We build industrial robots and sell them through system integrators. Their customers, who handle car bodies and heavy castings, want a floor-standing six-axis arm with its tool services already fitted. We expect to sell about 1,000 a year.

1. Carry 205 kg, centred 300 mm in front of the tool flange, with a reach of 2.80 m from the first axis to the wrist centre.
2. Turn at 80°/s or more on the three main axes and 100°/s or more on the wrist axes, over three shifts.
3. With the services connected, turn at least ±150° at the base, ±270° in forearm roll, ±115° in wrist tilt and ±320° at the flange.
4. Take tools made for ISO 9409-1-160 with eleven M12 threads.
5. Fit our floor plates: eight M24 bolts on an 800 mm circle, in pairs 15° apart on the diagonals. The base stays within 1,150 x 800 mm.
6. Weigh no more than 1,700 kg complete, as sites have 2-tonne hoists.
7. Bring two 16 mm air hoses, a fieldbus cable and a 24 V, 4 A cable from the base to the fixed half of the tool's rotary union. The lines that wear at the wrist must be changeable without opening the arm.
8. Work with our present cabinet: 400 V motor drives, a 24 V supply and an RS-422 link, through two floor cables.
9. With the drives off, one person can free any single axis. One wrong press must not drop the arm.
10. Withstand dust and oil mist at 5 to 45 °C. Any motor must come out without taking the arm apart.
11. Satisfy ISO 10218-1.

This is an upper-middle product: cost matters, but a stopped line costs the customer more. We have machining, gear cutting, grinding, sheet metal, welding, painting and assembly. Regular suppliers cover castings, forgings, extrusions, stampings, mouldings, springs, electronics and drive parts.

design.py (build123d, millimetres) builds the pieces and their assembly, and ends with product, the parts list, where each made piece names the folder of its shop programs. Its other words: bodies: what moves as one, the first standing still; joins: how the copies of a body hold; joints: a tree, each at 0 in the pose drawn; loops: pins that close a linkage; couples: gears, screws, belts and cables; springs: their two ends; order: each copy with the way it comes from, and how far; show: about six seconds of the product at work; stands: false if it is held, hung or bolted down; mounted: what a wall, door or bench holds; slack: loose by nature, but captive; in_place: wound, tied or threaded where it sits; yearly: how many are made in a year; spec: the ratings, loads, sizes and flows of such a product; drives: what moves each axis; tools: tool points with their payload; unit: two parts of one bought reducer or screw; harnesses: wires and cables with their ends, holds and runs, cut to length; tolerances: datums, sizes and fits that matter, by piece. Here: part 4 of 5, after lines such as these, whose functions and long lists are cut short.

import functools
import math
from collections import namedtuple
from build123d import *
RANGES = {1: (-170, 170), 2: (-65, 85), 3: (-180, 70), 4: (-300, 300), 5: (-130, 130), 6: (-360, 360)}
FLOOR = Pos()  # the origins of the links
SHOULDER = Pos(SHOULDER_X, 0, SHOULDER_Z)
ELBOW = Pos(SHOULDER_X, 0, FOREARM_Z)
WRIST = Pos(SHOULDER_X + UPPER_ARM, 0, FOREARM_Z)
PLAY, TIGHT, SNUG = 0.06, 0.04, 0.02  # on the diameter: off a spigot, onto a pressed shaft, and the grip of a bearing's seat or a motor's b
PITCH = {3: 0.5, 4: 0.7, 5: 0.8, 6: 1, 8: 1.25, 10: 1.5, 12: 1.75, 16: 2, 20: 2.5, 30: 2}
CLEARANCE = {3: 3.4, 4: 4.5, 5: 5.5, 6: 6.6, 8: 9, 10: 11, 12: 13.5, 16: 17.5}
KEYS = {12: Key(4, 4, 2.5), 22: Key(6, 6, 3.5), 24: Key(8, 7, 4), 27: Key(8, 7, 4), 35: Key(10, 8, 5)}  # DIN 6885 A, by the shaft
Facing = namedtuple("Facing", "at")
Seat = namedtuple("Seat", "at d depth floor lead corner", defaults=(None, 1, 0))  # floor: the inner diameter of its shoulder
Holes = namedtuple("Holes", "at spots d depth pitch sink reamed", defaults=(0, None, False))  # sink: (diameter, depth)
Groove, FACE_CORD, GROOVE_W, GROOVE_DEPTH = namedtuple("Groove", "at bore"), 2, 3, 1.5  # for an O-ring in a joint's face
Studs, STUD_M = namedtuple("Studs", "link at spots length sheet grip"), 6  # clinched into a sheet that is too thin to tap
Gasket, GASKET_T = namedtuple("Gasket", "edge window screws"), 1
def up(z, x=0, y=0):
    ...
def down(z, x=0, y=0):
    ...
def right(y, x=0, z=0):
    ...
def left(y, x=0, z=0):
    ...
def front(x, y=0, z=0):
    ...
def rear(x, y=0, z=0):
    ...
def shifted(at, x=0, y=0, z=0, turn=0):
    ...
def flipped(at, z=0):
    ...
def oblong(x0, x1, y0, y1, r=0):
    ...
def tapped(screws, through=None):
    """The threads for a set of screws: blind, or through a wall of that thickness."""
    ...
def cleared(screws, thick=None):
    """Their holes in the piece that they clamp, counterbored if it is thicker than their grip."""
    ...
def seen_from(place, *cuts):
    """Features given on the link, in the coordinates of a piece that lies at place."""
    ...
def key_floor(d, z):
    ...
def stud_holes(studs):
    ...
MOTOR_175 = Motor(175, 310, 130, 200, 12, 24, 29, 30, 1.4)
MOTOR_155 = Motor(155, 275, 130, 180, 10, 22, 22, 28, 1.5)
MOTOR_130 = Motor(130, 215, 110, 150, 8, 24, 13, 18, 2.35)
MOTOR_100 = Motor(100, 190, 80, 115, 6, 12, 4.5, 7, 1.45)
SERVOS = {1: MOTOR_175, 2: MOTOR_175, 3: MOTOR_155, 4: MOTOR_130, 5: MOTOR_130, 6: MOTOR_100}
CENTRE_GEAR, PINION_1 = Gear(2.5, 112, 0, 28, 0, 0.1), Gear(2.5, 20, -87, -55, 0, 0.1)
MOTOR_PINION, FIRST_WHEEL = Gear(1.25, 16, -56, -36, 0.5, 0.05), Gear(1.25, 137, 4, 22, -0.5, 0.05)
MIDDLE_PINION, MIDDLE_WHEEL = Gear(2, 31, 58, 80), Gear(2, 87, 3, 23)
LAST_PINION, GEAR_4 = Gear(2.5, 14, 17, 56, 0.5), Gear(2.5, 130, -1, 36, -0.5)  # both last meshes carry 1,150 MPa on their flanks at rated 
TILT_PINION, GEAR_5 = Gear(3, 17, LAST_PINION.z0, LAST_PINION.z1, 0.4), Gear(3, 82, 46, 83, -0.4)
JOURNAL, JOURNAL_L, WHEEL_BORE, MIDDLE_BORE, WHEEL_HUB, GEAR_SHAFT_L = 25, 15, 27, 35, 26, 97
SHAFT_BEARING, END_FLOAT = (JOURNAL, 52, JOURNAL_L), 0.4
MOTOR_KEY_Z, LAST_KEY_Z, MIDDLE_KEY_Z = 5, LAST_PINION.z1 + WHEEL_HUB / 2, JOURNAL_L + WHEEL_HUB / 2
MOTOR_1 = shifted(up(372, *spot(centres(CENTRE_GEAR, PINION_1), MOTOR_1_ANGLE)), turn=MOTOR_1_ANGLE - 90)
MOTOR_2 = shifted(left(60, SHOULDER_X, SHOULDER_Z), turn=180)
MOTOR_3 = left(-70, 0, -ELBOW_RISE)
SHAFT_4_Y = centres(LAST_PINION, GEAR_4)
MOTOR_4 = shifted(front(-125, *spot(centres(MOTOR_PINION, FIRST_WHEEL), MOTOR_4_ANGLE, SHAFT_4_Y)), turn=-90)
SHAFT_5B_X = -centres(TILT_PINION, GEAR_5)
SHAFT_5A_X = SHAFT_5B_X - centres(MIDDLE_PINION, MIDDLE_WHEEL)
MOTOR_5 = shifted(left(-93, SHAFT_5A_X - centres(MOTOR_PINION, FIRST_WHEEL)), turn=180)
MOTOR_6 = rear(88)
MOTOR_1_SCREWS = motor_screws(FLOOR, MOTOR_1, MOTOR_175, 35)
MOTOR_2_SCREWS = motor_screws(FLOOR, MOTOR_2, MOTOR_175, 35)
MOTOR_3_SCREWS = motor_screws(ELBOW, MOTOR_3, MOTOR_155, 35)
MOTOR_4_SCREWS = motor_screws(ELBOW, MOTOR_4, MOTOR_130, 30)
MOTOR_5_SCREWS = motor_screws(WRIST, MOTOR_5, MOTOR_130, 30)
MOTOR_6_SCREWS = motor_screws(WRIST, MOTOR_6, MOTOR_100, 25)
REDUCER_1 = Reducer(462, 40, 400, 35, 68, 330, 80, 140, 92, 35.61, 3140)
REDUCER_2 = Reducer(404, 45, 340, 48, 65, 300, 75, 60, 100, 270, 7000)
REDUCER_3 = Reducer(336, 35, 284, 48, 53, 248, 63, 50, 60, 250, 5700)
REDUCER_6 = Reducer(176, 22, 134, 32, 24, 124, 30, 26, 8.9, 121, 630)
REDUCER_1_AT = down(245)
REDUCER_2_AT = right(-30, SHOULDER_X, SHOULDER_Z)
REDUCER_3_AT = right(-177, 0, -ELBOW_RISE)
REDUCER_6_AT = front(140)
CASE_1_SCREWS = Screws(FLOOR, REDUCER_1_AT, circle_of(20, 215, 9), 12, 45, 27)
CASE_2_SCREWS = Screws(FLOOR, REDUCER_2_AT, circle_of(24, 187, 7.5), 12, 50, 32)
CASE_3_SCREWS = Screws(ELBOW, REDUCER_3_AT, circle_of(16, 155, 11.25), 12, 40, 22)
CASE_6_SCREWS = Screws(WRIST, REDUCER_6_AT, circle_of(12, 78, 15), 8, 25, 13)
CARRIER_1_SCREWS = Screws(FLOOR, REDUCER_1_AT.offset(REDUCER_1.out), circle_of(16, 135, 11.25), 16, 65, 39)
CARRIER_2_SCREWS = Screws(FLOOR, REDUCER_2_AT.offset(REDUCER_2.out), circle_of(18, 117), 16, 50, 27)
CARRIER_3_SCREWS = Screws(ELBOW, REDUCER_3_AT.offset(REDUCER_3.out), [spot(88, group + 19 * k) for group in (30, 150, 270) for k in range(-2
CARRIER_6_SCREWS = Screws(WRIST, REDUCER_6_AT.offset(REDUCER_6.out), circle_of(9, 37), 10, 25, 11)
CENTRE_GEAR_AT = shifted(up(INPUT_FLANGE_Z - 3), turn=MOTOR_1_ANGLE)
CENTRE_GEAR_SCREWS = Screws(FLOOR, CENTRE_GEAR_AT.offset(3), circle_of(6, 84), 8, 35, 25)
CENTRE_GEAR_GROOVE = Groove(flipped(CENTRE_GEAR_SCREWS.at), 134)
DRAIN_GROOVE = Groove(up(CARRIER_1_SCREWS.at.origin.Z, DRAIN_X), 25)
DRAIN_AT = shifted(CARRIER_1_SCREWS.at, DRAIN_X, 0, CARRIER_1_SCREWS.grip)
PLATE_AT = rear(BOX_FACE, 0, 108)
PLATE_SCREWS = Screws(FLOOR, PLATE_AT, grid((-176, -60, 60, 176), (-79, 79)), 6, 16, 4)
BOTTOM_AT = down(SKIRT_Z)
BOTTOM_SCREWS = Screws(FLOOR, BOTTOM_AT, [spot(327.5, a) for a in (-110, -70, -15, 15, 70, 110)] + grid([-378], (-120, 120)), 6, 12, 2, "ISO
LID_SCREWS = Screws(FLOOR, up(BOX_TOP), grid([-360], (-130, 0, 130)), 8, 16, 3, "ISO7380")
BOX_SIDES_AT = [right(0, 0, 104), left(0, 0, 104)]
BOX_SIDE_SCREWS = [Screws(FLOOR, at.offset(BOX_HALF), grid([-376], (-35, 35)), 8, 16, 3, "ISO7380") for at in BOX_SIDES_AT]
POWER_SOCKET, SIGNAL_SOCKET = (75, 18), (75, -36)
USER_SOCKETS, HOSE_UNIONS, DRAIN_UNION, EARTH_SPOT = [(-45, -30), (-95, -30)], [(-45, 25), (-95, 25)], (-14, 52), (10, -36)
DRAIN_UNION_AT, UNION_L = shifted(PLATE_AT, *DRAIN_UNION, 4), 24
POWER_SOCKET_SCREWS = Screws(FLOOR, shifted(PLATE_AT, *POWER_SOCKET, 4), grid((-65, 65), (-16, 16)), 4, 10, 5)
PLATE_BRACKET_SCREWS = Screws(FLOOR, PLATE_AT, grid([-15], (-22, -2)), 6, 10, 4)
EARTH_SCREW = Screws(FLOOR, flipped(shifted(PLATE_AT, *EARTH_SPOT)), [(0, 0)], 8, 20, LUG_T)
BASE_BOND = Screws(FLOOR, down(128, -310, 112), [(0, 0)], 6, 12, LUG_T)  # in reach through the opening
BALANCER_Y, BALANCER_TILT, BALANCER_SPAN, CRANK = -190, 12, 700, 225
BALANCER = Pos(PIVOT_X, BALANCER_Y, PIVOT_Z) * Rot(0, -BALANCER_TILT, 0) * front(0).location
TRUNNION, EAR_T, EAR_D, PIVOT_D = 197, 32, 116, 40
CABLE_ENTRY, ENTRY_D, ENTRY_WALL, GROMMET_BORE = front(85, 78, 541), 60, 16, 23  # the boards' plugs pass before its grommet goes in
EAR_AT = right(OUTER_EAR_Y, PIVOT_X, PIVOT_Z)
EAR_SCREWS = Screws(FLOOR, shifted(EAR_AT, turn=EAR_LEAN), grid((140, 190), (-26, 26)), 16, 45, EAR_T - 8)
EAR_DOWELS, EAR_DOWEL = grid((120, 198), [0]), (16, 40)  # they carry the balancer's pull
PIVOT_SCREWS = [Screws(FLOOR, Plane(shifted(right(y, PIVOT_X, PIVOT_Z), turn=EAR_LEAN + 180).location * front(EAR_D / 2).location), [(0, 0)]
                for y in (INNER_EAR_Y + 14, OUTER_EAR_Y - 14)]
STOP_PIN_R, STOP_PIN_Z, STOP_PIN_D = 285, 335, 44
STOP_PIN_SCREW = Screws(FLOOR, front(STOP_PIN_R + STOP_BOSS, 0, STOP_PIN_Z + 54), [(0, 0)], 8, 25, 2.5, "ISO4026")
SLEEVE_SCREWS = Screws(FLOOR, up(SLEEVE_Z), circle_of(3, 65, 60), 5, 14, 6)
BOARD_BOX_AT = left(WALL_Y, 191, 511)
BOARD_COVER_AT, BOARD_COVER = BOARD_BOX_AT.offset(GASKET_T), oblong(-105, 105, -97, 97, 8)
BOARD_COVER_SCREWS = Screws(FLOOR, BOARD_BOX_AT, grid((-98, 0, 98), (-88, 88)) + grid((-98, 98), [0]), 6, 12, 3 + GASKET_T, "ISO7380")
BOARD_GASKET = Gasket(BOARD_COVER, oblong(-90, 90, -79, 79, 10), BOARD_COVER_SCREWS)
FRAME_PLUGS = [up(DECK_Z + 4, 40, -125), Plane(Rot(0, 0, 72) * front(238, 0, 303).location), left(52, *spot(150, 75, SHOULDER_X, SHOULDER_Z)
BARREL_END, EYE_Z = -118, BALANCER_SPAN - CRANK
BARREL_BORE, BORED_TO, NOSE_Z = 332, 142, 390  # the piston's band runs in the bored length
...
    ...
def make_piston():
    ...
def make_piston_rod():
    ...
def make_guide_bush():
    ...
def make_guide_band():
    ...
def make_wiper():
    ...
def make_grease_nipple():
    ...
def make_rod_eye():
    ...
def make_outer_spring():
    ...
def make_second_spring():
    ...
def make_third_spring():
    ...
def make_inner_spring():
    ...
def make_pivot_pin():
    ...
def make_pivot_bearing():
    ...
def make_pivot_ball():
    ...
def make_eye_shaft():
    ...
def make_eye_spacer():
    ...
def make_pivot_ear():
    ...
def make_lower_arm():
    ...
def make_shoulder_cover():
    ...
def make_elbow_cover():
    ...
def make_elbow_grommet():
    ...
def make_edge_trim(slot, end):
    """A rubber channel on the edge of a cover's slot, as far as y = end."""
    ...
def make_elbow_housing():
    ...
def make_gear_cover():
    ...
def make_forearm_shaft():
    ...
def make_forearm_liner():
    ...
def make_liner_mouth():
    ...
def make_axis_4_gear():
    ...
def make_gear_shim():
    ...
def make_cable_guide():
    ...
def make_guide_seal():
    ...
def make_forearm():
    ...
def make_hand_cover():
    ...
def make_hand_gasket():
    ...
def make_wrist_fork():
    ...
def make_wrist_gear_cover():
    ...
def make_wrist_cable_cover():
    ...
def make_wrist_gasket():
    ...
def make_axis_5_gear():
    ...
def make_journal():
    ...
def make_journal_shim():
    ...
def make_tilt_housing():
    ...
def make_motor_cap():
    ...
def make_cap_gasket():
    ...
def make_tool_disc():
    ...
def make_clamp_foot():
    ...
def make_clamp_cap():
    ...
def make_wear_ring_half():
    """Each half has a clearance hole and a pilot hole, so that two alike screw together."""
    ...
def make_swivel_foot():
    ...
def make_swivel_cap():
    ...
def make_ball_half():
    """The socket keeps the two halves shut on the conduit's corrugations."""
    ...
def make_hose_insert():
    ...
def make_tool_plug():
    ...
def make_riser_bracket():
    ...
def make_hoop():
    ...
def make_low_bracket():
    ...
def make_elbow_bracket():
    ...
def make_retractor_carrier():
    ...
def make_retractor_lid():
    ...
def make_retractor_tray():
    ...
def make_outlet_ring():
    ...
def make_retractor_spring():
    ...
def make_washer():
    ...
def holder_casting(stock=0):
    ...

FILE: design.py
def holder_arm_cuts():
    return [Facing(down(0)), Seat(up(HOLDER_FACE), HOLDER_BORE, HOLDER_FACE - HOLDER_FLOOR, HOLDER_PILOT, 0), Seat(down(0), HOLDER_PILOT, HOLDER_FLOOR, lead=0.5), *seen_from(HOLDER_AT, cleared(HOLDER_SCREWS, HOLDER_FLOOR)),
            Holes(front(HOLDER_TIP, 0, HOLDER_ROD_Z), [(0, 0)], HOLDER_ROD_D, HOLDER_SOCKET + 2, reamed=True), Holes(up(HOLDER_ROD_Z + 19), [(HOLDER_TIP + HOLDER_PIN_Z, 0)], HOLDER_PIN[0], 39, reamed=True)]


def make_holder_arm():
    with BuildPart() as holder:
        add(holder_casting())
        machine(holder_arm_cuts())
    return holder.part


def holder_rod_cuts():
    return [Holes(left((HOLDER_ROD_D + TIGHT) / 2 + 0.1, 0, HOLDER_PIN_Z), [(0, 0)], HOLDER_PIN[0], HOLDER_ROD_D + 1, reamed=True)]


def make_holder_rod():
    return turned(HOLDER_ROD, holder_rod_cuts())


def rod_block_blank():
    with BuildPart() as block:
        slab(up(-ROD_BLOCK_T / 2), ROD_BLOCK, ROD_BLOCK_T)
    return block.part


def rod_block_cuts():
    return [Holes(front(24), [(0, 0)], HOLDER_ROD_D, 49, reamed=True), *seen_from(ROD_BLOCK_AT, tapped(ROD_BLOCK_SCREWS, 12), tapped(SWIVEL_SCREWS))]


def make_rod_block():
    with BuildPart() as block:
        add(rod_block_blank())
        machine(rod_block_cuts())
    return block.part


# ================================================================ Boards and what holds the harness
def clip_holes(holder):
    return [stud_holes(CLIP_STUDS[key]) if key in CLIP_STUDS else tapped(CLIP_SCREWS[key]) for key in CLIPS if CLIPS[key].holder == holder]


def clip_middle(clip):
    return clip.link * clip.at.location * Pos(0, clip.d / 2 + 11, clip.d / 2 + 2.5)


@functools.cache
def make_clip(d):
    with BuildPart() as clip:
        middle = front(-7.5, d / 2 + 11, d / 2 + 2.5)
        slab(Plane.XY, [(-7.5, -7, 4), (7.5, -7, 4), (7.5, d / 2 + 11), (-7.5, d / 2 + 11)], CLIP_TAB)
        boss(middle, d + 4.8, 15)
        boss(middle, d, 15, Mode.SUBTRACT)
        boss(Plane.XY, CLEARANCE[6], CLIP_TAB, Mode.SUBTRACT)
    return clip.part


def clips(d):
    return [clip.link * clip.at.location * make_clip(d) for clip in CLIPS.values() if clip.d == d]


def hub_bracket_cuts():
    return [cleared(HUB_BRACKET_SCREWS), *clip_holes("Hub bracket")]


def make_hub_bracket():
    return folded(HUB_BRACKET, hub_bracket_cuts())


def harness_cover_cuts():
    return seen_from(HAND_COVERS_AT[1], cleared(HAND_COVER_SCREWS[1]), stud_holes(BRACKET_STUDS))


def make_harness_cover():
    return plate(HAND_COVER, 3, harness_cover_cuts())


def forearm_bracket_cuts():
    return seen_from(FOREARM_BRACKET_AT, Holes(BRACKET_STUDS.at.offset(COVER_T), BRACKET_STUDS.spots, CLEARANCE[STUD_M], COVER_T + 1), *clip_holes("Forearm bracket"))

def make_forearm_bracket():
    return folded(FOREARM_BRACKET, forearm_bracket_cuts())


def board_cover_cuts():
    standoffs = [Holes(screws.at.offset(-STANDOFF), screws.spots, 4.2, COVER_T + 1) for screws in BOARD_SCREWS]
    return seen_from(BOARD_COVER_AT, cleared(BOARD_COVER_SCREWS), tapped(GUARD_SCREWS), *standoffs, Holes(BOOT_AT, BUTTONS, 5, COVER_T + 1), *clip_holes("Board cover"))


def make_board_cover():
    return plate(BOARD_COVER, COVER_T, board_cover_cuts())


def make_board_gasket():
    return gasket_of(BOARD_GASKET)


def button_guard_cuts():
    return seen_from(GUARD_AT, cleared(GUARD_SCREWS))


def make_button_guard():
    return plate(GUARD, GUARD_T, button_guard_cuts(), [oblong(-15, 15, -58, 58, 15)])


def boot_hollows():
    return [round_tool(up(0, x, y), BOOT_HOLLOW) for x, y in BUTTONS]


def make_button_boot():
    with BuildPart() as boot:
        slab(Plane.XY, GUARD, BOOT_T)
        add([round_tool(up(0, x, y), BOOT_DOME) for x, y in BUTTONS])
        add(boot_hollows(), mode=Mode.SUBTRACT)
        boss(Plane.XY, CLEARANCE[GUARD_SCREWS.m], BOOT_T, Mode.SUBTRACT, GUARD_SCREWS.spots)
    return boot.part


def board(size, holes):
    return plate(oblong(-size[0] / 2, size[0] / 2, -size[1] / 2, size[1] / 2), BOARD_T, [Holes(up(BOARD_T), holes, 3.2, 2)])


def make_measuring_board():
    return board(MEASURING_BOARD, MEASURING_HOLES)


def make_brake_board():
    return board(BRAKE_BOARD, BRAKE_HOLES)


@functools.cache
def make_standoff():
    return tube(4.2, 3, 0, COVER_T + STANDOFF)


def make_grommet():
    waist, rim = ENTRY_D + 4, ENTRY_D + 12
    return turned([(GROMMET_BORE, -4, 3), (rim, -4, 2), (rim, 0), (waist, 0), (waist, ENTRY_WALL), (rim, ENTRY_WALL), (waist, ENTRY_WALL + 4), (GROMMET_BORE, ENTRY_WALL + 4, 3)])


def make_battery():
    return turned([(0, -BATTERY_L / 2), (BATTERY_D, -BATTERY_L / 2, 1), (BATTERY_D, BATTERY_L / 2, 1), (0, BATTERY_L / 2)])


# ================================================================ Assembly
MAIN_MOTORS = [MOTOR_1.location, MOTOR_2.location]
WRIST_MOTORS = [ELBOW * MOTOR_4.location, WRIST * MOTOR_5.location]
SHAFT_4 = meshed(front(SHAFT_4_X, SHAFT_4_Y), LAST_PINION, front(GEAR_4_X), GEAR_4)
SHAFT_5B = meshed(right(GEAR_WALL + JOURNAL_L, SHAFT_5B_X), TILT_PINION, GEAR_5_AT, GEAR_5)
SHAFT_5A = meshed(right(GEAR_WALL + JOURNAL_L, SHAFT_5A_X), MIDDLE_PINION, SHAFT_5B, MIDDLE_WHEEL)
ROTORS = {1: meshed(MOTOR_1, PINION_1, CENTRE_GEAR_AT, CENTRE_GEAR).location, 2: MOTOR_2.location, 3: ELBOW * MOTOR_3.location, 4: ELBOW * meshed(MOTOR_4, MOTOR_PINION, SHAFT_4, FIRST_WHEEL).location,
          5: WRIST * meshed(MOTOR_5, MOTOR_PINION, SHAFT_5A, FIRST_WHEEL).location, 6: WRIST * MOTOR_6.location}
KEYED = {**{f"rotor {axis}": (place, SERVOS[axis].bore, MOTOR_KEY_Z) for axis, place in ROTORS.items()}, "shaft 4": (ELBOW * SHAFT_4.location, WHEEL_BORE, LAST_KEY_Z),
         "shaft 5a": (WRIST * SHAFT_5A.location, WHEEL_BORE, MIDDLE_KEY_Z), "shaft 5b": (WRIST * SHAFT_5B.location, MIDDLE_BORE, LAST_KEY_Z)}
SHAFT_BEARINGS = [link * end.location for link, at in ((ELBOW, SHAFT_4), (WRIST, SHAFT_5A), (WRIST, SHAFT_5B)) for end in (at, flipped(at, GEAR_SHAFT_L))]
SHAFT_SEATS = [Plane(place).offset(-END_FLOAT / 2) for place in SHAFT_BEARINGS]
PIVOTS = [BALANCER * at.offset(PIVOT_BEARING[2] / 2 - PIVOT_SEAT).location for at in TRUNNIONS]
FACE_RINGS = {"Centre gear O-ring": (FLOOR, CENTRE_GEAR_GROOVE), "Drain O-ring": (FLOOR, DRAIN_GROOVE), "Axis 4 O-ring": (ELBOW, GEAR_4_GROOVE), "Axis 5 O-ring": (WRIST, GEAR_5_GROOVE)}
SMALL_SEALS = [ELBOW * flipped(GEAR_COVER_AT, GEAR_COVER_H - 8).location, WRIST * left(FORK + 1).location]
DOWELS = [(ELBOW * GEAR_COVER_AT.location, GEAR_COVER_DOWELS), (WRIST * WRIST_COVER_AT.location, WRIST_COVER_DOWELS)]
OIL_PLUGS = [*(at.location for at in FRAME_PLUGS), *(ELBOW * at.location for at in HOUSING_PLUGS), *(WRIST * WRIST_COVER_AT.location * at.location for at in WRIST_PLUGS), WRIST * TILT_PLUG.location,
             DRAIN_UNION_AT.offset(UNION_L).location]
EYE = SHOULDER * shifted(CRANK_AT, z=CRANK_AT.origin.Y - BALANCER_Y, turn=BALANCER_TILT).location
RINGS = [*(CLAMPS[4] * Pos(side * (CLAMP_W + RING_W) / 2, 0, 0) for side in (-1, 1)),
         *(Plane(at, way, Vector(way).cross(Vector(0, 0, 1).cross(Vector(way)))).location for at, way in WEAR_RINGS)]
RING_HALVES = [place * Rot(turn, 0, 0) for place in RINGS for turn in (0, 180)]
SCREW_SETS = {
    "Connector plate screw": [PLATE_SCREWS],
    "Plate bracket screw": [PLATE_BRACKET_SCREWS],
    "Socket screw": [POWER_SOCKET_SCREWS],
    "Earth screw": [EARTH_SCREW],
    "Bond screw": [BASE_BOND, ARM_BOND],
    "Bottom plate screw": [BOTTOM_SCREWS],
    "Box side screw": BOX_SIDE_SCREWS,
    "Box lid screw": [LID_SCREWS],
    "Reducer 1 case screw": [CASE_1_SCREWS],
    "Reducer 1 carrier screw": [CARRIER_1_SCREWS],
    "Reducer 2 case screw": [CASE_2_SCREWS],
    "Reducer 2 carrier screw": [CARRIER_2_SCREWS],
    "Reducer 3 case screw": [CASE_3_SCREWS],
    "Reducer 3 carrier screw": [CARRIER_3_SCREWS],
    "Reducer 6 case screw": [CASE_6_SCREWS],
    "Reducer 6 carrier screw": [CARRIER_6_SCREWS],
    "Motor 1 screw": [MOTOR_1_SCREWS],
    "Motor 2 screw": [MOTOR_2_SCREWS],
    "Motor 3 screw": [MOTOR_3_SCREWS],
    "Motor 4 screw": [MOTOR_4_SCREWS],
    "Motor 5 screw": [MOTOR_5_SCREWS],
    "Motor 6 screw": [MOTOR_6_SCREWS],
    "Centre gear screw": [CENTRE_GEAR_SCREWS],
    "Sleeve screw": [SLEEVE_SCREWS],
    "Stop pin screw": [STOP_PIN_SCREW],
    "Board cover screw": [BOARD_COVER_SCREWS],
    "Guard screw": [GUARD_SCREWS],
    "Board screw": BOARD_SCREWS,
    "Clip screw": [*CLIP_SCREWS.values()],
    "Shoulder cover screw": [SHOULDER_COVER_SCREWS],
    "Elbow cover screw": [ELBOW_COVER_SCREWS],
    "Damper screw": DAMPER_SCREWS,
    "End cover screw": [END_COVER_SCREWS],
    "Jack screw": [JACK_SCREWS],
    "Guide bush screw": [BUSH_SCREWS],
    "Piston screw": [PISTON_SCREWS],
    "Eye shaft screw": [EYE_SHAFT_SCREWS],
    "Pivot ear screw": [EAR_SCREWS],
    "Pivot screw": PIVOT_SCREWS,
    "Gear cover screw": [GEAR_COVER_SCREWS],
    "Cable guide screw": [CABLE_GUIDE_SCREWS],
    "Axis 4 gear screw": [GEAR_4_SCREWS],
    "Forearm screw": [FOREARM_SCREWS],
    "Hand cover screw": HAND_COVER_SCREWS,
    "Wrist screw": [WRIST_SCREWS],
    "Wrist gear cover screw": [WRIST_COVER_SCREWS],
    "Wrist cable cover screw": [CABLE_COVER_SCREWS],
    "Axis 5 gear screw": [GEAR_5_SCREWS],
    "Journal screw": [JOURNAL_SCREWS],
    "Motor cap screw": [MOTOR_CAP_SCREWS],
    "Riser bracket screw": [RISER_SCREWS],
    "Hub bracket screw": [HUB_BRACKET_SCREWS],
    "Hoop screw": [HOOP_SCREWS],
    "Low bracket screw": [LOW_BRACKET_SCREWS],
    "Elbow bracket screw": [ELBOW_BRACKET_SCREWS],
    "Clamp screw": CLAMP_SCREWS,
    "Swivel screw": [SWIVEL_SCREWS],
    "Retractor carrier screw": CARRIER_SCREWS,
    "Retractor lid screw": [RETRACTOR_SCREWS],
    "Holder screw": [HOLDER_SCREWS],
    "Rod block screw": [ROD_BLOCK_SCREWS],
}


def fitted(name):
    return [s.link * s.at.location * Pos(x, y, s.grip) * make_screw(s.kind, s.m, s.length) for s in SCREW_SETS[name] for x, y in s.spots]


def face_ring(name):
    link, groove = FACE_RINGS[name]
    return link * groove.at.offset(-GROOVE_DEPTH / 2).location * make_face_ring(groove.bore)


def keys(width):
    return [place * key_floor(d, z).location * make_key(KEYS[d]) for place, d, z in KEYED.values() if KEYS[d].width == width]


def studs(*sets):
    return [s.link * s.at.location * Pos(x, y, -s.sheet) * make_stud(s.length) for s in sets for x, y in s.spots]


def stud_nuts(*sets):
    return [s.link * s.at.location * Pos(x, y, s.grip) * make_lock_nut(STUD_M) for s in sets for x, y in s.spots]


if __name__ == "__main__":
    assembly = Compound(children=[
        FLOOR * make_base(),  # Base-1
        PLATE_AT.location * make_connector_plate(),  # Connector plate-1
        *fitted("Connector plate screw"),  # Connector plate screw
        FLOOR * make_plate_bracket(),  # Plate bracket-1
        *fitted("Plate bracket screw"),  # Plate bracket screw
        PLATE_AT.location * Pos(*POWER_SOCKET, 4) * make_power_socket(),  # Motor power socket-1
        *fitted("Socket screw"),  # Socket screw
        *[PLATE_AT.location * Pos(x, y, 4) * make_round_socket() for x, y in (SIGNAL_SOCKET, *USER_SOCKETS)],  # Round socket
        *[at.location * make_hose_union() for at in (*(shifted(PLATE_AT, x, y, 4) for x, y in HOSE_UNIONS), DRAIN_AT)],  # Hose union
        DRAIN_UNION_AT.location * make_drain_union(),  # Drain union-1
        face_ring("Drain O-ring"),  # Drain O-ring-1
        *fitted("Earth screw"),  # Earth screw
        *fitted("Bond screw"),  # Bond screw
        shifted(PLATE_AT, *EARTH_SPOT, 4).location * make_lock_nut(EARTH_SCREW.m),  # Earth nut-1
        BOTTOM_AT.location * make_bottom_plate(),  # Bottom plate-1
        *fitted("Bottom plate screw"),  # Bottom plate screw
        *[at.location * make_box_side() for at in BOX_SIDES_AT],  # Box side
        *fitted("Box side screw"),  # Box side screw
        FLOOR * make_box_lid(),  # Box lid-1
        *fitted("Box lid screw"),  # Box lid screw
        REDUCER_1_AT.location * make_reducer_case(REDUCER_1, REDUCER_1_AT, CASE_1_SCREWS),  # Reducer 1 case-1
        REDUCER_1_AT.location * make_reducer_carrier(REDUCER_1, REDUCER_1_AT, CARRIER_1_SCREWS),  # Reducer 1 carrier-1
        REDUCER_1_AT.location * make_reducer_1_input(),  # Reducer 1 input-1
        REDUCER_1_AT.offset(-10).location * make_o_ring(REDUCER_1.spigot),  # Reducer 1 O-ring-1
        *fitted("Reducer 1 case screw"),  # Reducer 1 case screw
        *fitted("Reducer 1 carrier screw"),  # Reducer 1 carrier screw
        REDUCER_2_AT.location * make_reducer_case(REDUCER_2, REDUCER_2_AT, CASE_2_SCREWS),  # Reducer 2 case-1
        REDUCER_2_AT.location * make_reducer_carrier(REDUCER_2, REDUCER_2_AT, CARRIER_2_SCREWS),  # Reducer 2 carrier-1
        MOTOR_2.location * make_reducer_input(REDUCER_2, MOTOR_175, 100),  # Reducer 2 input-1
        REDUCER_2_AT.offset(-10).location * make_o_ring(REDUCER_2.spigot),  # Reducer 2 O-ring-1
        *fitted("Reducer 2 case screw"),  # Reducer 2 case screw
        *fitted("Reducer 2 carrier screw"),  # Reducer 2 carrier screw
        ELBOW * REDUCER_3_AT.location * make_reducer_case(REDUCER_3, REDUCER_3_AT, CASE_3_SCREWS),  # Reducer 3 case-1
        ELBOW * REDUCER_3_AT.location * make_reducer_carrier(REDUCER_3, REDUCER_3_AT, CARRIER_3_SCREWS),  # Reducer 3 carrier-1
        ELBOW * MOTOR_3.location * make_reducer_input(REDUCER_3, MOTOR_155, 115),  # Reducer 3 input-1
        ELBOW * REDUCER_3_AT.offset(-10).location * make_o_ring(REDUCER_3.spigot),  # Reducer 3 O-ring-1
        *fitted("Reducer 3 case screw"),  # Reducer 3 case screw
        *fitted("Reducer 3 carrier screw"),  # Reducer 3 carrier screw
        WRIST * REDUCER_6_AT.location * make_reducer_case(REDUCER_6, REDUCER_6_AT, CASE_6_SCREWS),  # Reducer 6 case-1
        WRIST * REDUCER_6_AT.location * make_reducer_carrier(REDUCER_6, REDUCER_6_AT, CARRIER_6_SCREWS),  # Reducer 6 carrier-1
        WRIST * MOTOR_6.location * make_reducer_input(REDUCER_6, MOTOR_100, 62),  # Reducer 6 input-1
        WRIST * REDUCER_6_AT.offset(-10).location * make_o_ring(REDUCER_6.spigot),  # Reducer 6 O-ring-1
        *fitted("Reducer 6 case screw"),  # Reducer 6 case screw
        *fitted("Reducer 6 carrier screw"),  # Reducer 6 carrier screw
        *[place * make_motor(MOTOR_175, "housing") for place in MAIN_MOTORS],  # Main motor housing
        *[place * make_motor(MOTOR_175, "stator") for place in MAIN_MOTORS],  # Main motor stator
        *[ROTORS[axis] * make_motor(MOTOR_175, "rotor") for axis in (1, 2)],  # Main motor rotor
        *[place * make_motor(MOTOR_175, "brake") for place in MAIN_MOTORS],  # Main motor brake
        *[place * make_motor(MOTOR_175, "resolver") for place in MAIN_MOTORS],  # Main motor resolver
        *[place * Pos(0, 0, -4.5) * make_o_ring(MOTOR_175.spigot) for place in MAIN_MOTORS],  # Main motor O-ring
        ELBOW * MOTOR_3.location * make_motor(MOTOR_155, "housing"),  # Elbow motor housing-1
        ELBOW * MOTOR_3.location * make_motor(MOTOR_155, "stator"),  # Elbow motor stator-1
        ELBOW * MOTOR_3.location * make_motor(MOTOR_155, "rotor"),  # Elbow motor rotor-1
        ELBOW * MOTOR_3.location * make_motor(MOTOR_155, "brake"),  # Elbow motor brake-1
        ELBOW * MOTOR_3.location * make_motor(MOTOR_155, "resolver"),  # Elbow motor resolver-1
        ELBOW * MOTOR_3.location * Pos(0, 0, -4.5) * make_o_ring(MOTOR_155.spigot),  # Elbow motor O-ring-1
        WRIST_MOTORS[0] * make_motor(MOTOR_130, "housing"),  # Wrist motor housing-1
        WRIST_MOTORS[1] * make_motor(MOTOR_130, "housing", "headers"),  # Wrist motor housing with header-1
        *[place * make_motor(MOTOR_130, "stator") for place in WRIST_MOTORS],  # Wrist motor stator
        *[ROTORS[axis] * make_motor(MOTOR_130, "rotor") for axis in (4, 5)],  # Wrist motor rotor
        *[place * make_motor(MOTOR_130, "brake") for place in WRIST_MOTORS],  # Wrist motor brake
        *[place * make_motor(MOTOR_130, "resolver") for place in WRIST_MOTORS],  # Wrist motor resolver
        *[place * Pos(0, 0, -4.5) * make_o_ring(MOTOR_130.spigot) for place in WRIST_MOTORS],  # Wrist motor O-ring
        WRIST * MOTOR_6.location * make_motor(MOTOR_100, "housing", "leads"),  # Hand motor housing-1
        WRIST * MOTOR_6.location * make_motor(MOTOR_100, "stator"),  # Hand motor stator-1
        WRIST * MOTOR_6.location * make_motor(MOTOR_100, "rotor"),  # Hand motor rotor-1
        WRIST * MOTOR_6.location * make_motor(MOTOR_100, "brake"),  # Hand motor brake-1
        WRIST * MOTOR_6.location * make_motor(MOTOR_100, "resolver"),  # Hand motor resolver-1
        WRIST * MOTOR_6.location * Pos(0, 0, -4.5) * make_o_ring(MOTOR_100.spigot),  # Hand motor O-ring-1
        *fitted("Motor 1 screw"),  # Motor 1 screw
        *fitted("Motor 2 screw"),  # Motor 2 screw
        *fitted("Motor 3 screw"),  # Motor 3 screw
        *fitted("Motor 4 screw"),  # Motor 4 screw
        *fitted("Motor 5 screw"),  # Motor 5 screw
        *fitted("Motor 6 screw"),  # Motor 6 screw
        CENTRE_GEAR_AT.location * make_centre_gear(),  # Centre gear-1
        *fitted("Centre gear screw"),  # Centre gear screw
        face_ring("Centre gear O-ring"),  # Centre gear O-ring-1
        ROTORS[1] * make_axis_1_pinion(),  # Axis 1 pinion-1
        down(337).location * make_lip_seal(*CENTRE_SEAL),  # Centre seal-1
        FLOOR * make_frame(),  # Frame-1
        SLEEVE_SCREWS.at.location * make_cable_sleeve(),  # Cable sleeve-1
        *fitted("Sleeve screw"),  # Sleeve screw
        Pos(STOP_PIN_R, 0, STOP_PIN_Z) * make_stop_pin(),  # Stop pin-1
        *fitted("Stop pin screw"),  # Stop pin screw
        *[place * make_oil_plug() for place in OIL_PLUGS],  # Oil plug
        CABLE_ENTRY.location * make_grommet(),  # Grommet-1
        BOARD_BOX_AT.location * make_board_gasket(),  # Board gasket-1
        BOARD_COVER_AT.location * make_board_cover(),  # Board cover-1
        *fitted("Board cover screw"),  # Board cover screw
        BOOT_AT.location * make_button_boot(),  # Button boot-1
        GUARD_AT.location * make_button_guard(),  # Button guard-1
        *fitted("Guard screw"),  # Guard screw
        *[s.at.location * Pos(x, y, -STANDOFF - COVER_T) * make_standoff() for s in BOARD_SCREWS for x, y in s.spots],  # Standoff
        MEASURING_AT.location * make_measuring_board(),  # Measuring board-1
        BRAKE_AT.location * make_brake_board(),  # Brake board-1
        *fitted("Board screw"),  # Board screw
        clip_middle(CLIPS["battery"]) * front(0).location * make_battery(),  # Battery-1
        *clips(33),  # Clip 33
        *clips(21),  # Clip 21
        *clips(19),  # Clip 19
        *clips(15),  # Clip 15
        *clips(9),  # Clip 9
        *clips(7),  # Clip 7
        FLOOR * make_hub_bracket(),  # Hub bracket-1
        *fitted("Hub bracket screw"),  # Hub bracket screw
        *fitted("Clip screw"),  # Clip screw
        *studs(*CLIP_STUDS.values()),  # Clip stud
        *stud_nuts(*CLIP_STUDS.values()),  # Clip nut
        SHOULDER * make_lower_arm(),  # Lower arm-1
        SHOULDER * SHOULDER_COVER_SCREWS.at.location * make_shoulder_cover(),  # Shoulder cover-1
        *fitted("Shoulder cover screw"),  # Shoulder cover screw
        SHOULDER * SHOULDER_COVER_SCREWS.at.location * make_edge_trim(SHOULDER_SLOT, SHOULDER_TRIM_END),  # Shoulder trim-1
        SHOULDER * ELBOW_COVER_SCREWS.at.location * make_elbow_cover(),  # Elbow cover-1
        *fitted("Elbow cover screw"),  # Elbow cover screw
        SHOULDER * ELBOW_COVER_SCREWS.at.location * make_elbow_grommet(),  # Elbow grommet-1
        *[SHOULDER * s.at.location * make_damper() for s in DAMPER_SCREWS],  # Damper
        *fitted("Damper screw"),  # Damper screw
        BALANCER * make_barrel(),  # Barrel-1
        BALANCER * END_COVER_AT.location * make_end_cover(),  # End cover-1
        *fitted("End cover screw"),  # End cover screw
        *fitted("Jack screw"),  # Jack screw
        BALANCER * make_guide_bush(),  # Guide bush-1
        *fitted("Guide bush screw"),  # Guide bush screw
        BALANCER * Pos(0, 0, NOSE_Z - WIPER[2]) * make_wiper(),  # Wiper-1
        BALANCER * NIPPLE_AT.location * make_grease_nipple(),  # Grease nipple-1
        BALANCER * Pos(0, 0, PISTON_Z) * make_guide_band(),  # Guide band-1
        BALANCER * Pos(0, 0, PISTON_Z) * make_piston(),  # Piston-1
        BALANCER * make_piston_rod(),  # Piston rod-1
        *fitted("Piston screw"),  # Piston screw
        BALANCER * front(-EYE_T / 2, 0, ROD_PIN_Z).location * make_dowel(*ROD_PIN),  # Rod pin-1
        BALANCER * Pos(0, 0, PISTON_Z) * make_outer_spring(),  # Outer spring-1
        BALANCER * Pos(0, 0, PISTON_Z + SEAT_STEP) * make_second_spring(),  # Second spring-1
        BALANCER * Pos(0, 0, PISTON_Z + 2 * SEAT_STEP) * make_third_spring(),  # Third spring-1

        BALANCER * Pos(0, 0, PISTON_Z + 3 * SEAT_STEP) * make_inner_spring(),  # Inner spring-1
        EYE * make_rod_eye(),  # Rod eye-1
        EYE * Pos(0, 0, -EYE_BEARING[2] / 2) * make_bearing_ring(EYE_BEARING, True),  # Eye bearing outer ring-1
        EYE * Pos(0, 0, -EYE_BEARING[2] / 2) * make_bearing_ring(EYE_BEARING, False),  # Eye bearing inner ring-1
        *[EYE * Rot(turn, 0, 0) * Pos(0, 0, EYE_BEARING[2] / 2) * make_eye_spacer() for turn in (0, 180)],  # Eye spacer
        SHOULDER * CRANK_AT.location * make_eye_shaft(),  # Eye shaft-1
        *fitted("Eye shaft screw"),  # Eye shaft screw
        *[place * make_pivot_bearing() for place in PIVOTS],  # Pivot bearing
        *[place * make_pivot_ball() for place in PIVOTS],  # Pivot ball
        *[BALANCER * flipped(at, EAR_T + 1).location * make_pivot_pin() for at in TRUNNIONS],  # Pivot pin
        EAR_AT.location * make_pivot_ear(),  # Pivot ear-1
        *fitted("Pivot ear screw"),  # Pivot ear screw
        *[EAR_SCREWS.at.location * Pos(x, y, -EAR_DOWEL[1] / 2) * make_dowel(*EAR_DOWEL) for x, y in EAR_DOWELS],  # Ear dowel
        *fitted("Pivot screw"),  # Pivot screw
        ELBOW * make_elbow_housing(),  # Elbow housing-1
        ELBOW * GEAR_COVER_AT.location * make_gear_cover(),  # Gear cover-1
        *fitted("Gear cover screw"),  # Gear cover screw
        ELBOW * CABLE_GUIDE_SCREWS.at.location * make_cable_guide(),  # Cable guide-1
        *fitted("Cable guide screw"),  # Cable guide screw
        ELBOW * CABLE_GUIDE_SCREWS.at.location * make_guide_seal(),  # Guide seal-1
        *[place * Pos(x, y, -10) * make_dowel() for place, spots in DOWELS for x, y in spots],  # Dowel
        ELBOW * front(FRONT_BEARING_X).location * make_bearing_ring(FRONT_BEARING, True),  # Front bearing outer ring-1
        ELBOW * front(FRONT_BEARING_X).location * make_bearing_ring(FRONT_BEARING, False),  # Front bearing inner ring-1
        ELBOW * front(REAR_BEARING_X).location * make_bearing_ring(REAR_BEARING, True),  # Rear bearing outer ring-1
        ELBOW * front(REAR_BEARING_X).location * make_bearing_ring(REAR_BEARING, False),  # Rear bearing inner ring-1
        ELBOW * rear(HOUSING_NOSE - 2).location * make_lip_seal(*FOREARM_SEAL),  # Forearm seal-1
        *[place * make_lip_seal(*GEAR_4_SEAL) for place in SMALL_SEALS],  # Small seal
        ELBOW * front(0).location * make_forearm_shaft(),  # Forearm shaft-1
        ELBOW * front(0).location * make_forearm_liner(),  # Forearm liner-1
        ELBOW * front(FOREARM_X).location * make_liner_mouth(),  # Liner mouth-1
        ELBOW * rear(REAR_BEARING_X).location * make_gear_shim(),  # Gear shim-1
        ELBOW * front(GEAR_4_X).location * make_axis_4_gear(),  # Axis 4 gear-1
        *fitted("Axis 4 gear screw"),  # Axis 4 gear screw
        face_ring("Axis 4 O-ring"),  # Axis 4 O-ring-1
        ELBOW * SHAFT_4.location * make_last_pinion_shaft(),  # Last pinion shaft-1
        WRIST * SHAFT_5B.location * make_tilt_pinion_shaft(),  # Tilt pinion shaft-1
        ELBOW * SHAFT_4.offset(LAST_PINION.z1).location * make_first_wheel(),  # First wheel-1
        WRIST * SHAFT_5A.offset(JOURNAL_L).location * make_first_wheel(),  # First wheel-2
        *[ROTORS[axis] * make_motor_pinion() for axis in (4, 5)],  # Motor pinion
        WRIST * SHAFT_5A.location * make_middle_pinion_shaft(),  # Middle pinion shaft-1
        WRIST * SHAFT_5B.offset(TILT_PINION.z1).location * make_middle_wheel(),  # Middle wheel-1
        *keys(4),  # Key 4
        *keys(6),  # Key 6
        *keys(8),  # Key 8
        *keys(10),  # Key 10
        *[at.location * make_roller_ring(True) for at in SHAFT_SEATS],  # Shaft bearing outer ring
        *[place * make_roller_ring(False) for place in SHAFT_BEARINGS],  # Shaft bearing inner ring
        ELBOW * front(FOREARM_X).location * make_forearm(),  # Forearm-1
        *fitted("Forearm screw"),  # Forearm screw
        *[ELBOW * at.location * make_hand_gasket() for at in HAND_HOLES],  # Hand gasket
        ELBOW * HAND_COVERS_AT[0].location * make_hand_cover(),  # Hand cover-1
        ELBOW * HAND_COVERS_AT[1].location * make_harness_cover(),  # Harness cover-1
        ELBOW * FOREARM_BRACKET_AT.location * make_forearm_bracket(),  # Forearm bracket-1
        *studs(BRACKET_STUDS),  # Bracket stud
        *stud_nuts(BRACKET_STUDS),  # Bracket nut
        *fitted("Hand cover screw"),  # Hand cover screw
        WRIST * make_wrist_fork(),  # Wrist fork-1
        *fitted("Wrist screw"),  # Wrist screw
        WRIST * WRIST_COVER_AT.location * make_wrist_gear_cover(),  # Wrist gear cover-1
        *fitted("Wrist gear cover screw"),  # Wrist gear cover screw
        WRIST * CABLE_COVER_AT.location * make_wrist_gasket(),  # Wrist gasket-1
        WRIST * CABLE_COVER_AT.offset(GASKET_T).location * make_wrist_cable_cover(),  # Wrist cable cover-1
        *fitted("Wrist cable cover screw"),  # Wrist cable cover screw
        *[WRIST * at.location * make_wrist_damper(*WRIST_DAMPER) for at in WRIST_DAMPER_SEATS],  # Wrist damper
        WRIST * left(GEAR_WALL).location * make_bearing_ring(TILT_BEARING, True),  # Tilt bearing outer ring-1
        WRIST * left(GEAR_WALL).location * make_bearing_ring(TILT_BEARING, False),  # Tilt bearing inner ring-1
        WRIST * right(JOURNAL_FACE).location * make_bearing_ring(JOURNAL_BEARING, True, sealed=True),  # Journal bearing outer ring-1
        WRIST * right(JOURNAL_FACE).location * make_bearing_ring(JOURNAL_BEARING, False),  # Journal bearing inner ring-1
        WRIST * right(-FORK - 1).location * make_lip_seal(*TILT_SEAL),  # Tilt seal-1
        WRIST * GEAR_5_AT.location * make_axis_5_gear(),  # Axis 5 gear-1
        *fitted("Axis 5 gear screw"),  # Axis 5 gear screw
        *[WRIST * GEAR_5_AT.location * Pos(x, y, -GEAR_5_DOWEL[1] / 2) * make_dowel(GEAR_5_DOWEL[0] + 0.01, GEAR_5_DOWEL[1]) for x, y in GEAR_5_DOWELS],  # Gear dowel
        face_ring("Axis 5 O-ring"),  # Axis 5 O-ring-1
        WRIST * left(JOURNAL_FACE).location * make_journal_shim(),  # Journal shim-1
        WRIST * JOURNAL_AT.location * make_journal(),  # Journal-1
        *fitted("Journal screw"),  # Journal screw
        WRIST * make_tilt_housing(),  # Tilt housing-1
        WRIST * MOTOR_CAP_AT.location * make_cap_gasket(),  # Cap gasket-1
        WRIST * MOTOR_CAP_AT.offset(GASKET_T).location * make_motor_cap(),  # Motor cap-1
        *fitted("Motor cap screw"),  # Motor cap screw
        WRIST * DISC_AT.location * make_tool_disc(),  # Tool disc-1
        FLOOR * make_riser_bracket(),  # Riser bracket-1
        *fitted("Riser bracket screw"),  # Riser bracket screw
        HOOP_AT.location * make_hoop(),  # Hoop-1
        *fitted("Hoop screw"),  # Hoop screw
        LOW_BRACKET_AT.location * make_low_bracket(),  # Low bracket-1
        *fitted("Low bracket screw"),  # Low bracket screw
        ELBOW * ELBOW_BRACKET_AT.location * make_elbow_bracket(),  # Elbow bracket-1
        *fitted("Elbow bracket screw"),  # Elbow bracket screw
        *[place * Rot(180, 0, 0) * make_clamp_foot() for place in CLAMPS],  # Clamp foot
        *[place * make_clamp_cap() for place in CLAMPS],  # Clamp cap
        *[place * front(0).location * make_hose_insert() for place in CLAMPS[:2]],  # Hose insert
        *fitted("Clamp screw"),  # Clamp screw
        ELBOW * CARRIER_AT.location * make_retractor_carrier(),  # Retractor carrier-1
        *fitted("Retractor carrier screw"),  # Retractor carrier screw
        ELBOW * flipped(RETRACTOR_AT).location * make_retractor_tray(),  # Retractor tray-1
        *[ELBOW * TRAY_STUDS.at.location * Pos(x, y, RETRACTOR_WALL) * make_washer() for x, y in TRAY_STUDS.spots],  # Retractor washer
        *studs(TRAY_STUDS),  # Tray stud
        *stud_nuts(TRAY_STUDS),  # Tray nut
        ELBOW * RETRACTOR_AT.location * make_retractor_lid(),  # Retractor lid-1
        *fitted("Retractor lid screw"),  # Retractor lid screw
        *[ELBOW * flipped(shifted(RETRACTOR_SCREWS.at, x, y)).location * make_lock_nut(RETRACTOR_SCREWS.m) for x, y in RETRACTOR_SCREWS.spots],  # Retractor nut
        ELBOW * RETRACTOR_AT.location * make_retractor_spring(),  # Retractor spring-1
        ELBOW * RETRACTOR_AT.location * front(OUTLET_X, -RETRACTOR_LEG).location * make_outlet_ring(),  # Outlet ring-1
        *[place * make_wear_ring_half() for place in RING_HALVES],  # Wear ring half
        *[place * Pos(0, RING_SPAN, 8) * make_screw("TAPPING", 2.9, 16) for place in RING_HALVES],  # Wear ring screw
        WRIST * HOLDER_AT.location * make_holder_arm(),  # Holder arm-1
        *fitted("Holder screw"),  # Holder screw
        WRIST * HOLDER_AT.location * front(HOLDER_TIP, 0, HOLDER_ROD_Z).location * make_holder_rod(),  # Holder rod-1
        WRIST * HOLDER_AT.location * Pos(HOLDER_TIP + HOLDER_PIN_Z, 0, HOLDER_ROD_Z - HOLDER_PIN[1] / 2) * make_dowel(*HOLDER_PIN),  # Holder pin-1
        WRIST * ROD_BLOCK_AT.location * make_rod_block(),  # Rod block-1
        *fitted("Rod block screw"),  # Rod block screw
        SWIVEL * Rot(180, 0, 0) * make_swivel_foot(),  # Swivel foot-1
        SWIVEL * make_swivel_cap(),  # Swivel cap-1
        *[SWIVEL * Rot(turn, 0, 0) * make_ball_half() for turn in (180, 0)],  # Ball half
        *fitted("Swivel screw"),  # Swivel screw
        TOOL_PLUG_AT * make_tool_plug(),  # Tool plug-1
    ])


# ================================================================ Product
ORANGE, BLUE, CLAMP_GREY = "#a44f08 paint", "#3f7fc0 plastic", "#7f9db5 plastic"
IRON, ALUMINIUM, SHEET_STEEL, GEAR_STEEL, ALLOY_STEEL = "ductile iron", "aluminium A356", "mild steel S235", "case-hardening steel 16MnCr5", "alloy steel 42CrMo4"
ABOVE, BELOW, FRONT, REAR, LEFT, RIGHT = (0, 0, 1), (0, 0, -1), (1, 0, 0), (-1, 0, 0), (0, 1, 0), (0, -1, 0)
MOTOR_PARTS = {"housing": ("aluminium", ORANGE, 0.38), "stator": ("electrical steel and copper", "copper", 0.3), "rotor": ("steel and magnets", "steel", 0.21), "brake": ("steel", "blackened steel", 0.1), "resolver": ("steel", "zinc steel", 0.01)}


def point(place, *local):
    return [round(v, 3) for v in (place * Pos(*local)).position] if local else [round(v, 3) for v in place.position]


def way(place, *local):
    return [round(v, 6) for v in (place * Pos(*local)).position - place.position]


def made(material, finish, *names, **more):
    return {name: {"folder": name.lower().replace(" ", "_"), "material": material, "finish": finish, **more} for name in names}


def bought(name, material, finish, grams, **more):
    return {"bought": name, "material": material, "finish": finish, "grams": round(grams, 1), **more}


def thread(d, z0, z1, male=True, pitch=None):
    return {"male": male, "d": d, "pitch": pitch or PITCH[d], "from": [0, 0, z0], "to": [0, 0, z1]}


def threads(*cuts):
    return [{"male": False, "d": h.d, "pitch": h.pitch, "from": point(h.at.location, x, y, 0), "to": point(h.at.location, x, y, -h.depth)} for h in cuts if isinstance(h, Holes) and h.pitch for x, y in h.spots]


def motor_pieces(name, motor):
    unit = f"AC servo motor {motor.square} square, 400 V, {motor.torque} N m, with 24 V spring brake, resolver and thermistor"
    return {f"{name} {part}": bought(unit, material, finish, 1000 * motor.kg * share) for part, (material, finish, share) in MOTOR_PARTS.items()} | {f"{name} O-ring": o_ring(motor.spigot)}


def reducer_pieces(axis, r, at, screws, **input_words):
    unit = f"cycloidal reducer {r.flange} across, {r.ratio} : 1, {r.rated} N m, with main bearings and lip seal"
    return {f"Reducer {axis} case": bought(unit, "hardened steel", ORANGE, 320 * r.kg, threads=threads(*holder_threads(r))),
            f"Reducer {axis} input": bought(unit, "hardened steel", "steel", (40 if axis == 1 else 12) * r.kg, **input_words),
            f"Reducer {axis} carrier": bought(unit, "hardened steel", "steel", 660 * r.kg, threads=threads(*seen_from(at, tapped(screws)))), f"Reducer {axis} O-ring": o_ring(r.spigot)}


def o_ring(spigot):
    return bought(f"O-ring {spigot - 6} x 3, NBR", "rubber NBR", "black rubber", spigot / 36)


def bearing_pieces(name, kind, size, inner=0.5):
    """inner is that ring's share of the mass."""
    grams = 0.0045 * (size[1] ** 2 - size[0] ** 2) * size[2]
    return {f"{name} {ring} ring": bought("{} {} x {} x {}".format(kind, *size), "bearing steel", "ground steel", share * grams) for ring, share in (("outer", 1 - inner), ("inner", inner))}


def lip_seal(size):
    return bought("rotary shaft seal {} x {} x {}, type A, nbr".format(*size), "rubber", "black rubber", size[0] * size[2] / 13)


def many(name, count, first=1):
    return [f"{name}-{first + k}" for k in range(count)]


def one(*names):
    return [f"{name}-1" for name in names]


def screws(name, *which):
    """The copies of a set of screws, or of the named groups of that set."""
    counts = [len(s.spots) for s in SCREW_SETS[name]]
    return [copy for k in which or range(len(counts)) for copy in many(name, counts[k], 1 + sum(counts[:k]))]


def all_screws(*names):
    return [copy for name in names for copy in screws(name + " screw")]


def motor(name, k=1, housing=None):
    return [housing or f"{name} housing-{k}", *(f"{name} {part}-{k}" for part in ("stator", "brake", "resolver"))]


def clip(key):
    return f"Clip {CLIPS[key].d}-{[k for k in CLIPS if CLIPS[k].d == CLIPS[key].d].index(key) + 1}"


def clip_fasteners(key):
    if key in CLIP_STUDS:
        return [f"Clip {part}-{list(CLIP_STUDS).index(key) + 1}" for part in ("stud", "nut")]
    return [f"Clip screw-{list(CLIP_SCREWS).index(key) + 1}"]


def clips_on(*holders):
    return [copy for key in CLIPS if CLIPS[key].holder in holders for copy in (clip(key), *clip_fasteners(key))]


def key_of(body):
    size = KEYS[KEYED[body][1]]
    return f"Key {size.width}-{[name for name, (_, d, _) in KEYED.items() if KEYS[d] == size].index(body) + 1}"


def clamps(*numbers):
    return [copy for k in numbers for copy in (f"Clamp foot-{k + 1}", f"Clamp cap-{k + 1}", *screws("Clamp screw", k))]


def rings(*numbers):
    return [f"Wear ring {part}-{2 * k + half}" for k in numbers for part in ("half", "screw") for half in (1, 2)]


def put(side, travel, *copies):
    return {"put": [copy if copy[0] == "@" or copy.rpartition("-")[2].isdigit() else copy + "-1" for copy in copies], "from": list(side), "travel": travel}


def group(name, first, *steps):
    return {"group": name, "steps": [{"put": first}, *steps]}


def screw_in(name, *which):
    sets = SCREW_SETS[name + " screw"]
    return [put(way(sets[k].link * sets[k].at.location, 0, 0, 1), sets[k].length + 5, *screws(name + " screw", k)) for k in which or range(len(sets))]


def stud_in(key):
    return put(way(clip_middle(CLIPS[key]), 0, 0, -1), 20, clip_fasteners(key)[0])


def clip_on(*names):
    return [put(way(clip_middle(CLIPS[key]), 0, 0, 1), 15, copy) for key in names for copy in (clip(key), clip_fasteners(key)[-1])]


def key_in(body):
    return put(way(KEYED[body][0], 1, 0, 0), 10, key_of(body))


def clamp_on(*numbers):
    return [step for k in numbers for step in (*(put(way(CLAMPS[k], 0, 0, 1), 30, f"{part}-{k + 1}") for part in ("Clamp foot", *["Hose insert"] * (k < 2), "Clamp cap")), *screw_in("Clamp", k))]


def ring_on(k, side):
    steps = [put(way(RING_HALVES[2 * k + half], 0, 0, 1), 20, f"Wear ring {part}-{2 * k + half + 1}") for part in ("half", "screw") for half in (0, 1)]
    return [group(f"ring {k + 1}", steps[0]["put"], *steps[1:]), put(side, 80, f"@ring {k + 1}")]


def bearing(name, k=1):
    return f"{name} outer ring-{k}", f"{name} inner ring-{k}"


def reducer_on(axis, side):
    return [group(f"reducer {axis}", one(f"Reducer {axis} case", f"Reducer {axis} carrier"), {"put": one(f"Reducer {axis} O-ring"), "in_place": "opened"}),
            put(side, 150, f"@reducer {axis}"), *screw_in(f"Reducer {axis} case")]


def motor_on(axis, name, k, pinion, side, housing=None, travel=150):
    return [group(f"pinion {axis}", [pinion], key_in(f"rotor {axis}")),
            group(f"motor {axis}", [*motor(name, k, housing), f"{name} rotor-{k}"], put([-v for v in side], 40, f"@pinion {axis}"), {"put": [f"{name} O-ring-{k}"], "in_place": "opened"}),
            put(side, travel, f"@motor {axis}"), *screw_in(f"Motor {axis}")]


def hinge(name, on, moves, at, axis, limits=None):
    return {"name": name, "type": "hinge", "on": on, "moves": moves, "at": at, "axis": list(axis), **({"range": list(limits)} if limits else {})}


def stage(follows, drive, small, large, pinion, wheel):
    return {"follows": follows, "drive": drive, "ratio": -wheel.teeth / pinion.teeth, "between": [small, large]}


def drive(axis, by, servo, ratio, efficiency, speed, gear_rating=math.inf):
    """Rated by the motor through its gearing, or by the gearing if that bears less. The spur trains bear twice that, the reducers 2.5 times."""
    rated = min(round(servo.torque * ratio * efficiency, -1), gear_rating)
    return {"joint": f"axis {axis}", "by": by, "rated": rated, "peak": (2 if axis in (4, 5) else 2.5) * rated, "speed": speed, "brake": True}


RATIO_1 = REDUCER_1.ratio * CENTRE_GEAR.teeth / PINION_1.teeth
RATIO_4 = FIRST_WHEEL.teeth / MOTOR_PINION.teeth * GEAR_4.teeth / LAST_PINION.teeth
RATIO_5 = FIRST_WHEEL.teeth / MOTOR_PINION.teeth * MIDDLE_WHEEL.teeth / MIDDLE_PINION.teeth * GEAR_5.teeth / TILT_PINION.teeth
STROKE = math.sqrt(BALANCER_SPAN ** 2 + CRANK ** 2 - 2 * BALANCER_SPAN * CRANK * math.cos(math.radians(RANGES[2][1]))) - EYE_Z
ROD_OUT, ROD_IN, RETRACTOR_UP, RETRACTOR_DOWN = (way(place, 0, 0, side) for place in (BALANCER, RETRACTOR_AT.location) for side in (1, -1))
SPRING_NAMES = ("Outer spring", "Second spring", "Third spring", "Inner spring")
ROD_WAY = way(HOLDER_AT.location, 1, 0, 0)

# ---------------------------------------------------------------- Wiring
# The controller stands in a cabinet of its own, with the drives, the contactors and the stop circuit, which cuts the drives and the brakes' first feed.
# Motors: 400 V, three phases each from its own drive, 5 to 21 A, through the power socket. Earth: from that socket to each motor, the earth screw, the base and the lower arm.
# Brakes: 24 V, 3.4 A, through the same socket to the brake board, and from there with the thermistor pair to each motor. A second feed of 24 V serves the release buttons, through the enabling relay; the controller tests that branch on CHECK at every stop.
# Resolvers: to the measuring board, which takes 24 V, 0.5 A and RS-422 from the signal socket, and 3.6 V from its battery.
# Screens: each goes through every plug on a pin of its own, and is earthed at the motor's case and, through the board's standoffs and an earth core, at the frame.
# Axes 1 and 4 twist the harness by up to 510 degrees a metre, so it is made of loose single cores and thin screened pairs in a sleeve.
# Across axis 5 lie only the fine leads of motor 6, which its glands clamp; their plugs, and those of motor 5, lie right under the wrist's cable cover.
POWER_CORES = {1: 4, 2: 4, 3: 4, 4: 1.5, 5: 1.5, 6: 0.75}  # mm2
PAIR_D, FINE_PAIR_D = 3.5, 2.2  # the fine pairs are sheathed in FEP
CORE_COLOURS = ["white", "brown", "green", "yellow", "grey", "pink"]
OUTLETS = {"sockets": ("M23 8", "M12 12"), "headers": ("Mini-Fit 2x4", "Micro-Fit 2x5"), "leads": ("lead", "lead")}
SLEEVE_COVER, CONDUIT_COVER = "orange sleeve", "conduit 39"


def hold(by, place):
    return {"by": by, "at": point(place), "along": way(place, 1, 0, 0)}


def clip_holds(*keys):
    return {key: hold(clip(key), clip_middle(CLIPS[key])) for key in keys}


def plate_end(by, where, **more):
    return {"on": "Connector plate-1", "by": by, "at": point(PLATE_AT.location, *where, -12), "out": FRONT, "row": LEFT, **more}


def earth_end(copy, screw, out):
    place = screw.link * screw.at.location
    return {"on": copy, "by": f"ring M{screw.m}", "at": point(place), "out": out, "row": way(place, 0, 0, 1)}


def motor_ends(axis, housing, place, exits=(), outlet="sockets"):
    sockets = [place * at.location for at in receptacles(SERVOS[axis], outlet)]
    return {f"{name} {axis}": {"on": housing, "by": OUTLETS[outlet][k], "at": point(sockets[k]), "out": way(sockets[k], 0, 0, 1),
                               **({"exit": exits[k], "keyed": f"insert turned for axis {axis}"} if exits else {"row": way(sockets[k], 1, 0, 0), "keyed": f"label {axis}"})}
            for k, name in enumerate(("motor", "resolver"))}


def hand_plugs(out, here, there):
    """One half of each plug pair of motor 6."""
    return {f"{name} {here}": {"by": by, "at": point(WRIST, -200, CHEEK_FLOOR + 9, z), "out": out, "row": ABOVE, "keyed": "label 6", "mates": there.format(name), "body": "forearm"}
            for name, by, z in zip(("motor", "resolver"), OUTLETS["headers"], (42, 24))}


def wires(size, start, first, end, last, nets, amps, colours=CORE_COLOURS):
    return [[net, f"{start}.{first + k}", f"{end}.{last + k}", f"{size} mm2 PTFE flex 600 V {colours[k]}", 0 if net.startswith(("PE", "PTC", "CHECK")) else amps] for k, net in enumerate(nets)]


def cable(kind, start, first, end, last, nets, amps, colours=CORE_COLOURS, **more):
    """Its cores lie on the pins from first on at its start, and from last on at its end."""
    return {"kind": kind, "from": start, "to": end, "cores": [[net, str(first + k), str(last + k), colours[k], 0 if net == "PE" else amps] for k, net in enumerate(nets)], **more}


def pairs(start, first, end, nets, amps, d=PAIR_D):
    """Three screened pairs, each with the drain wire of its screen."""
    return [cable("2x0.14 screened twisted-pair robot cable with drain wire", start, first + 3 * k, end, 1 + 3 * k, nets[3 * k:3 * k + 3], amps, [*CORE_COLOURS[2 * k:2 * k + 2], "clear"], d=d) for k in range(3)]


def board_pins(name, axis, count):
    ref, axes = next(item for item in SOCKET_AXES[name].items() if axis in item[1])
    return f"{name} {ref}", count * axes.index(axis) + 1


def motor_wires(axis, power, brake):
    """The phases, earth, brake and thermistor of a motor, each group from an end and its first pin."""
    servo, end = SERVOS[axis], f"motor {axis}"
    return [*wires(POWER_CORES[axis], *power, end, 1, [f"U{axis}", f"V{axis}", f"W{axis}", "PE"], round(servo.torque / servo.constant, 1), ["brown", "black", "grey", "green-yellow"]),
            *wires(0.34, *brake, end, 5, BRAKES[axis], 0.7)]


def covered(cover, *via):
    return {"via": list(via), "cover": cover}


MOTOR_HARNESS = {
    "name": "Motors", "after": clip("cheek"),
    "ends": {"power": plate_end("heavy-duty 36", POWER_SOCKET, drawn="Motor power socket-1", amps=25), "signal": plate_end("M23 12", SIGNAL_SOCKET, drawn="Round socket-1", keyed="insert at 0 degrees"),
             "link": {"board": "Measuring board-1", "ref": "J1", "keyed": "white label"}, "brake supply": {"board": "Brake board-1", "ref": "J1", "keyed": "red label"},
             **{f"{name} {ref}": {"board": f"{board} board-1", "ref": ref, "keyed": f"label {ref}"} for name, board in (("resolvers", "Measuring"), ("brakes", "Brake")) for ref in SOCKET_AXES[name]},
             **motor_ends(1, "Main motor housing-1", MAIN_MOTORS[0], (BELOW, BELOW)), **motor_ends(2, "Main motor housing-2", MAIN_MOTORS[1], (RIGHT, RIGHT)),
             **motor_ends(3, "Elbow motor housing-1", ELBOW * MOTOR_3.location, (ABOVE, LEFT)), **motor_ends(4, "Wrist motor housing-1", WRIST_MOTORS[0], (FRONT, FRONT)),
             **motor_ends(5, "Wrist motor housing with header-1", WRIST_MOTORS[1], outlet="headers"), **hand_plugs(REAR, 6, "Hand {0}.{0} plug"),
             "plate earth": earth_end("Earth screw-1", EARTH_SCREW, BELOW), "base earth": earth_end("Bond screw-1", BASE_BOND, FRONT), "arm earth": earth_end("Bond screw-2", ARM_BOND, ABOVE)},
    "holds": {**clip_holds("base", "hub", "post", "shoulder", "top", "case", "forearm", "fork"), "turret": {"at": point(clip_middle(CLIPS["hub"]), 35, 0, 0), "along": ABOVE},
              "boards": hold("Grommet-1", Pos(CABLE_ENTRY.offset(ENTRY_WALL).origin)), "guide": hold("Guide seal-1", ELBOW * Pos(CABLE_GUIDE_SCREWS.at.offset(-4).origin)),
              "elbow": hold("Elbow grommet-1", SHOULDER * ELBOW_COVER_SCREWS.at.offset(ELBOW_GRIP).location * Rot(0, -90, 0)),
              "arm": {"at": [340, -305, 1905], "along": ABOVE}, "upper motors": {"at": [520, 205, 2230], "along": BELOW}, "wrist": {"at": [1101.5, 138, 2272], "along": FRONT}},
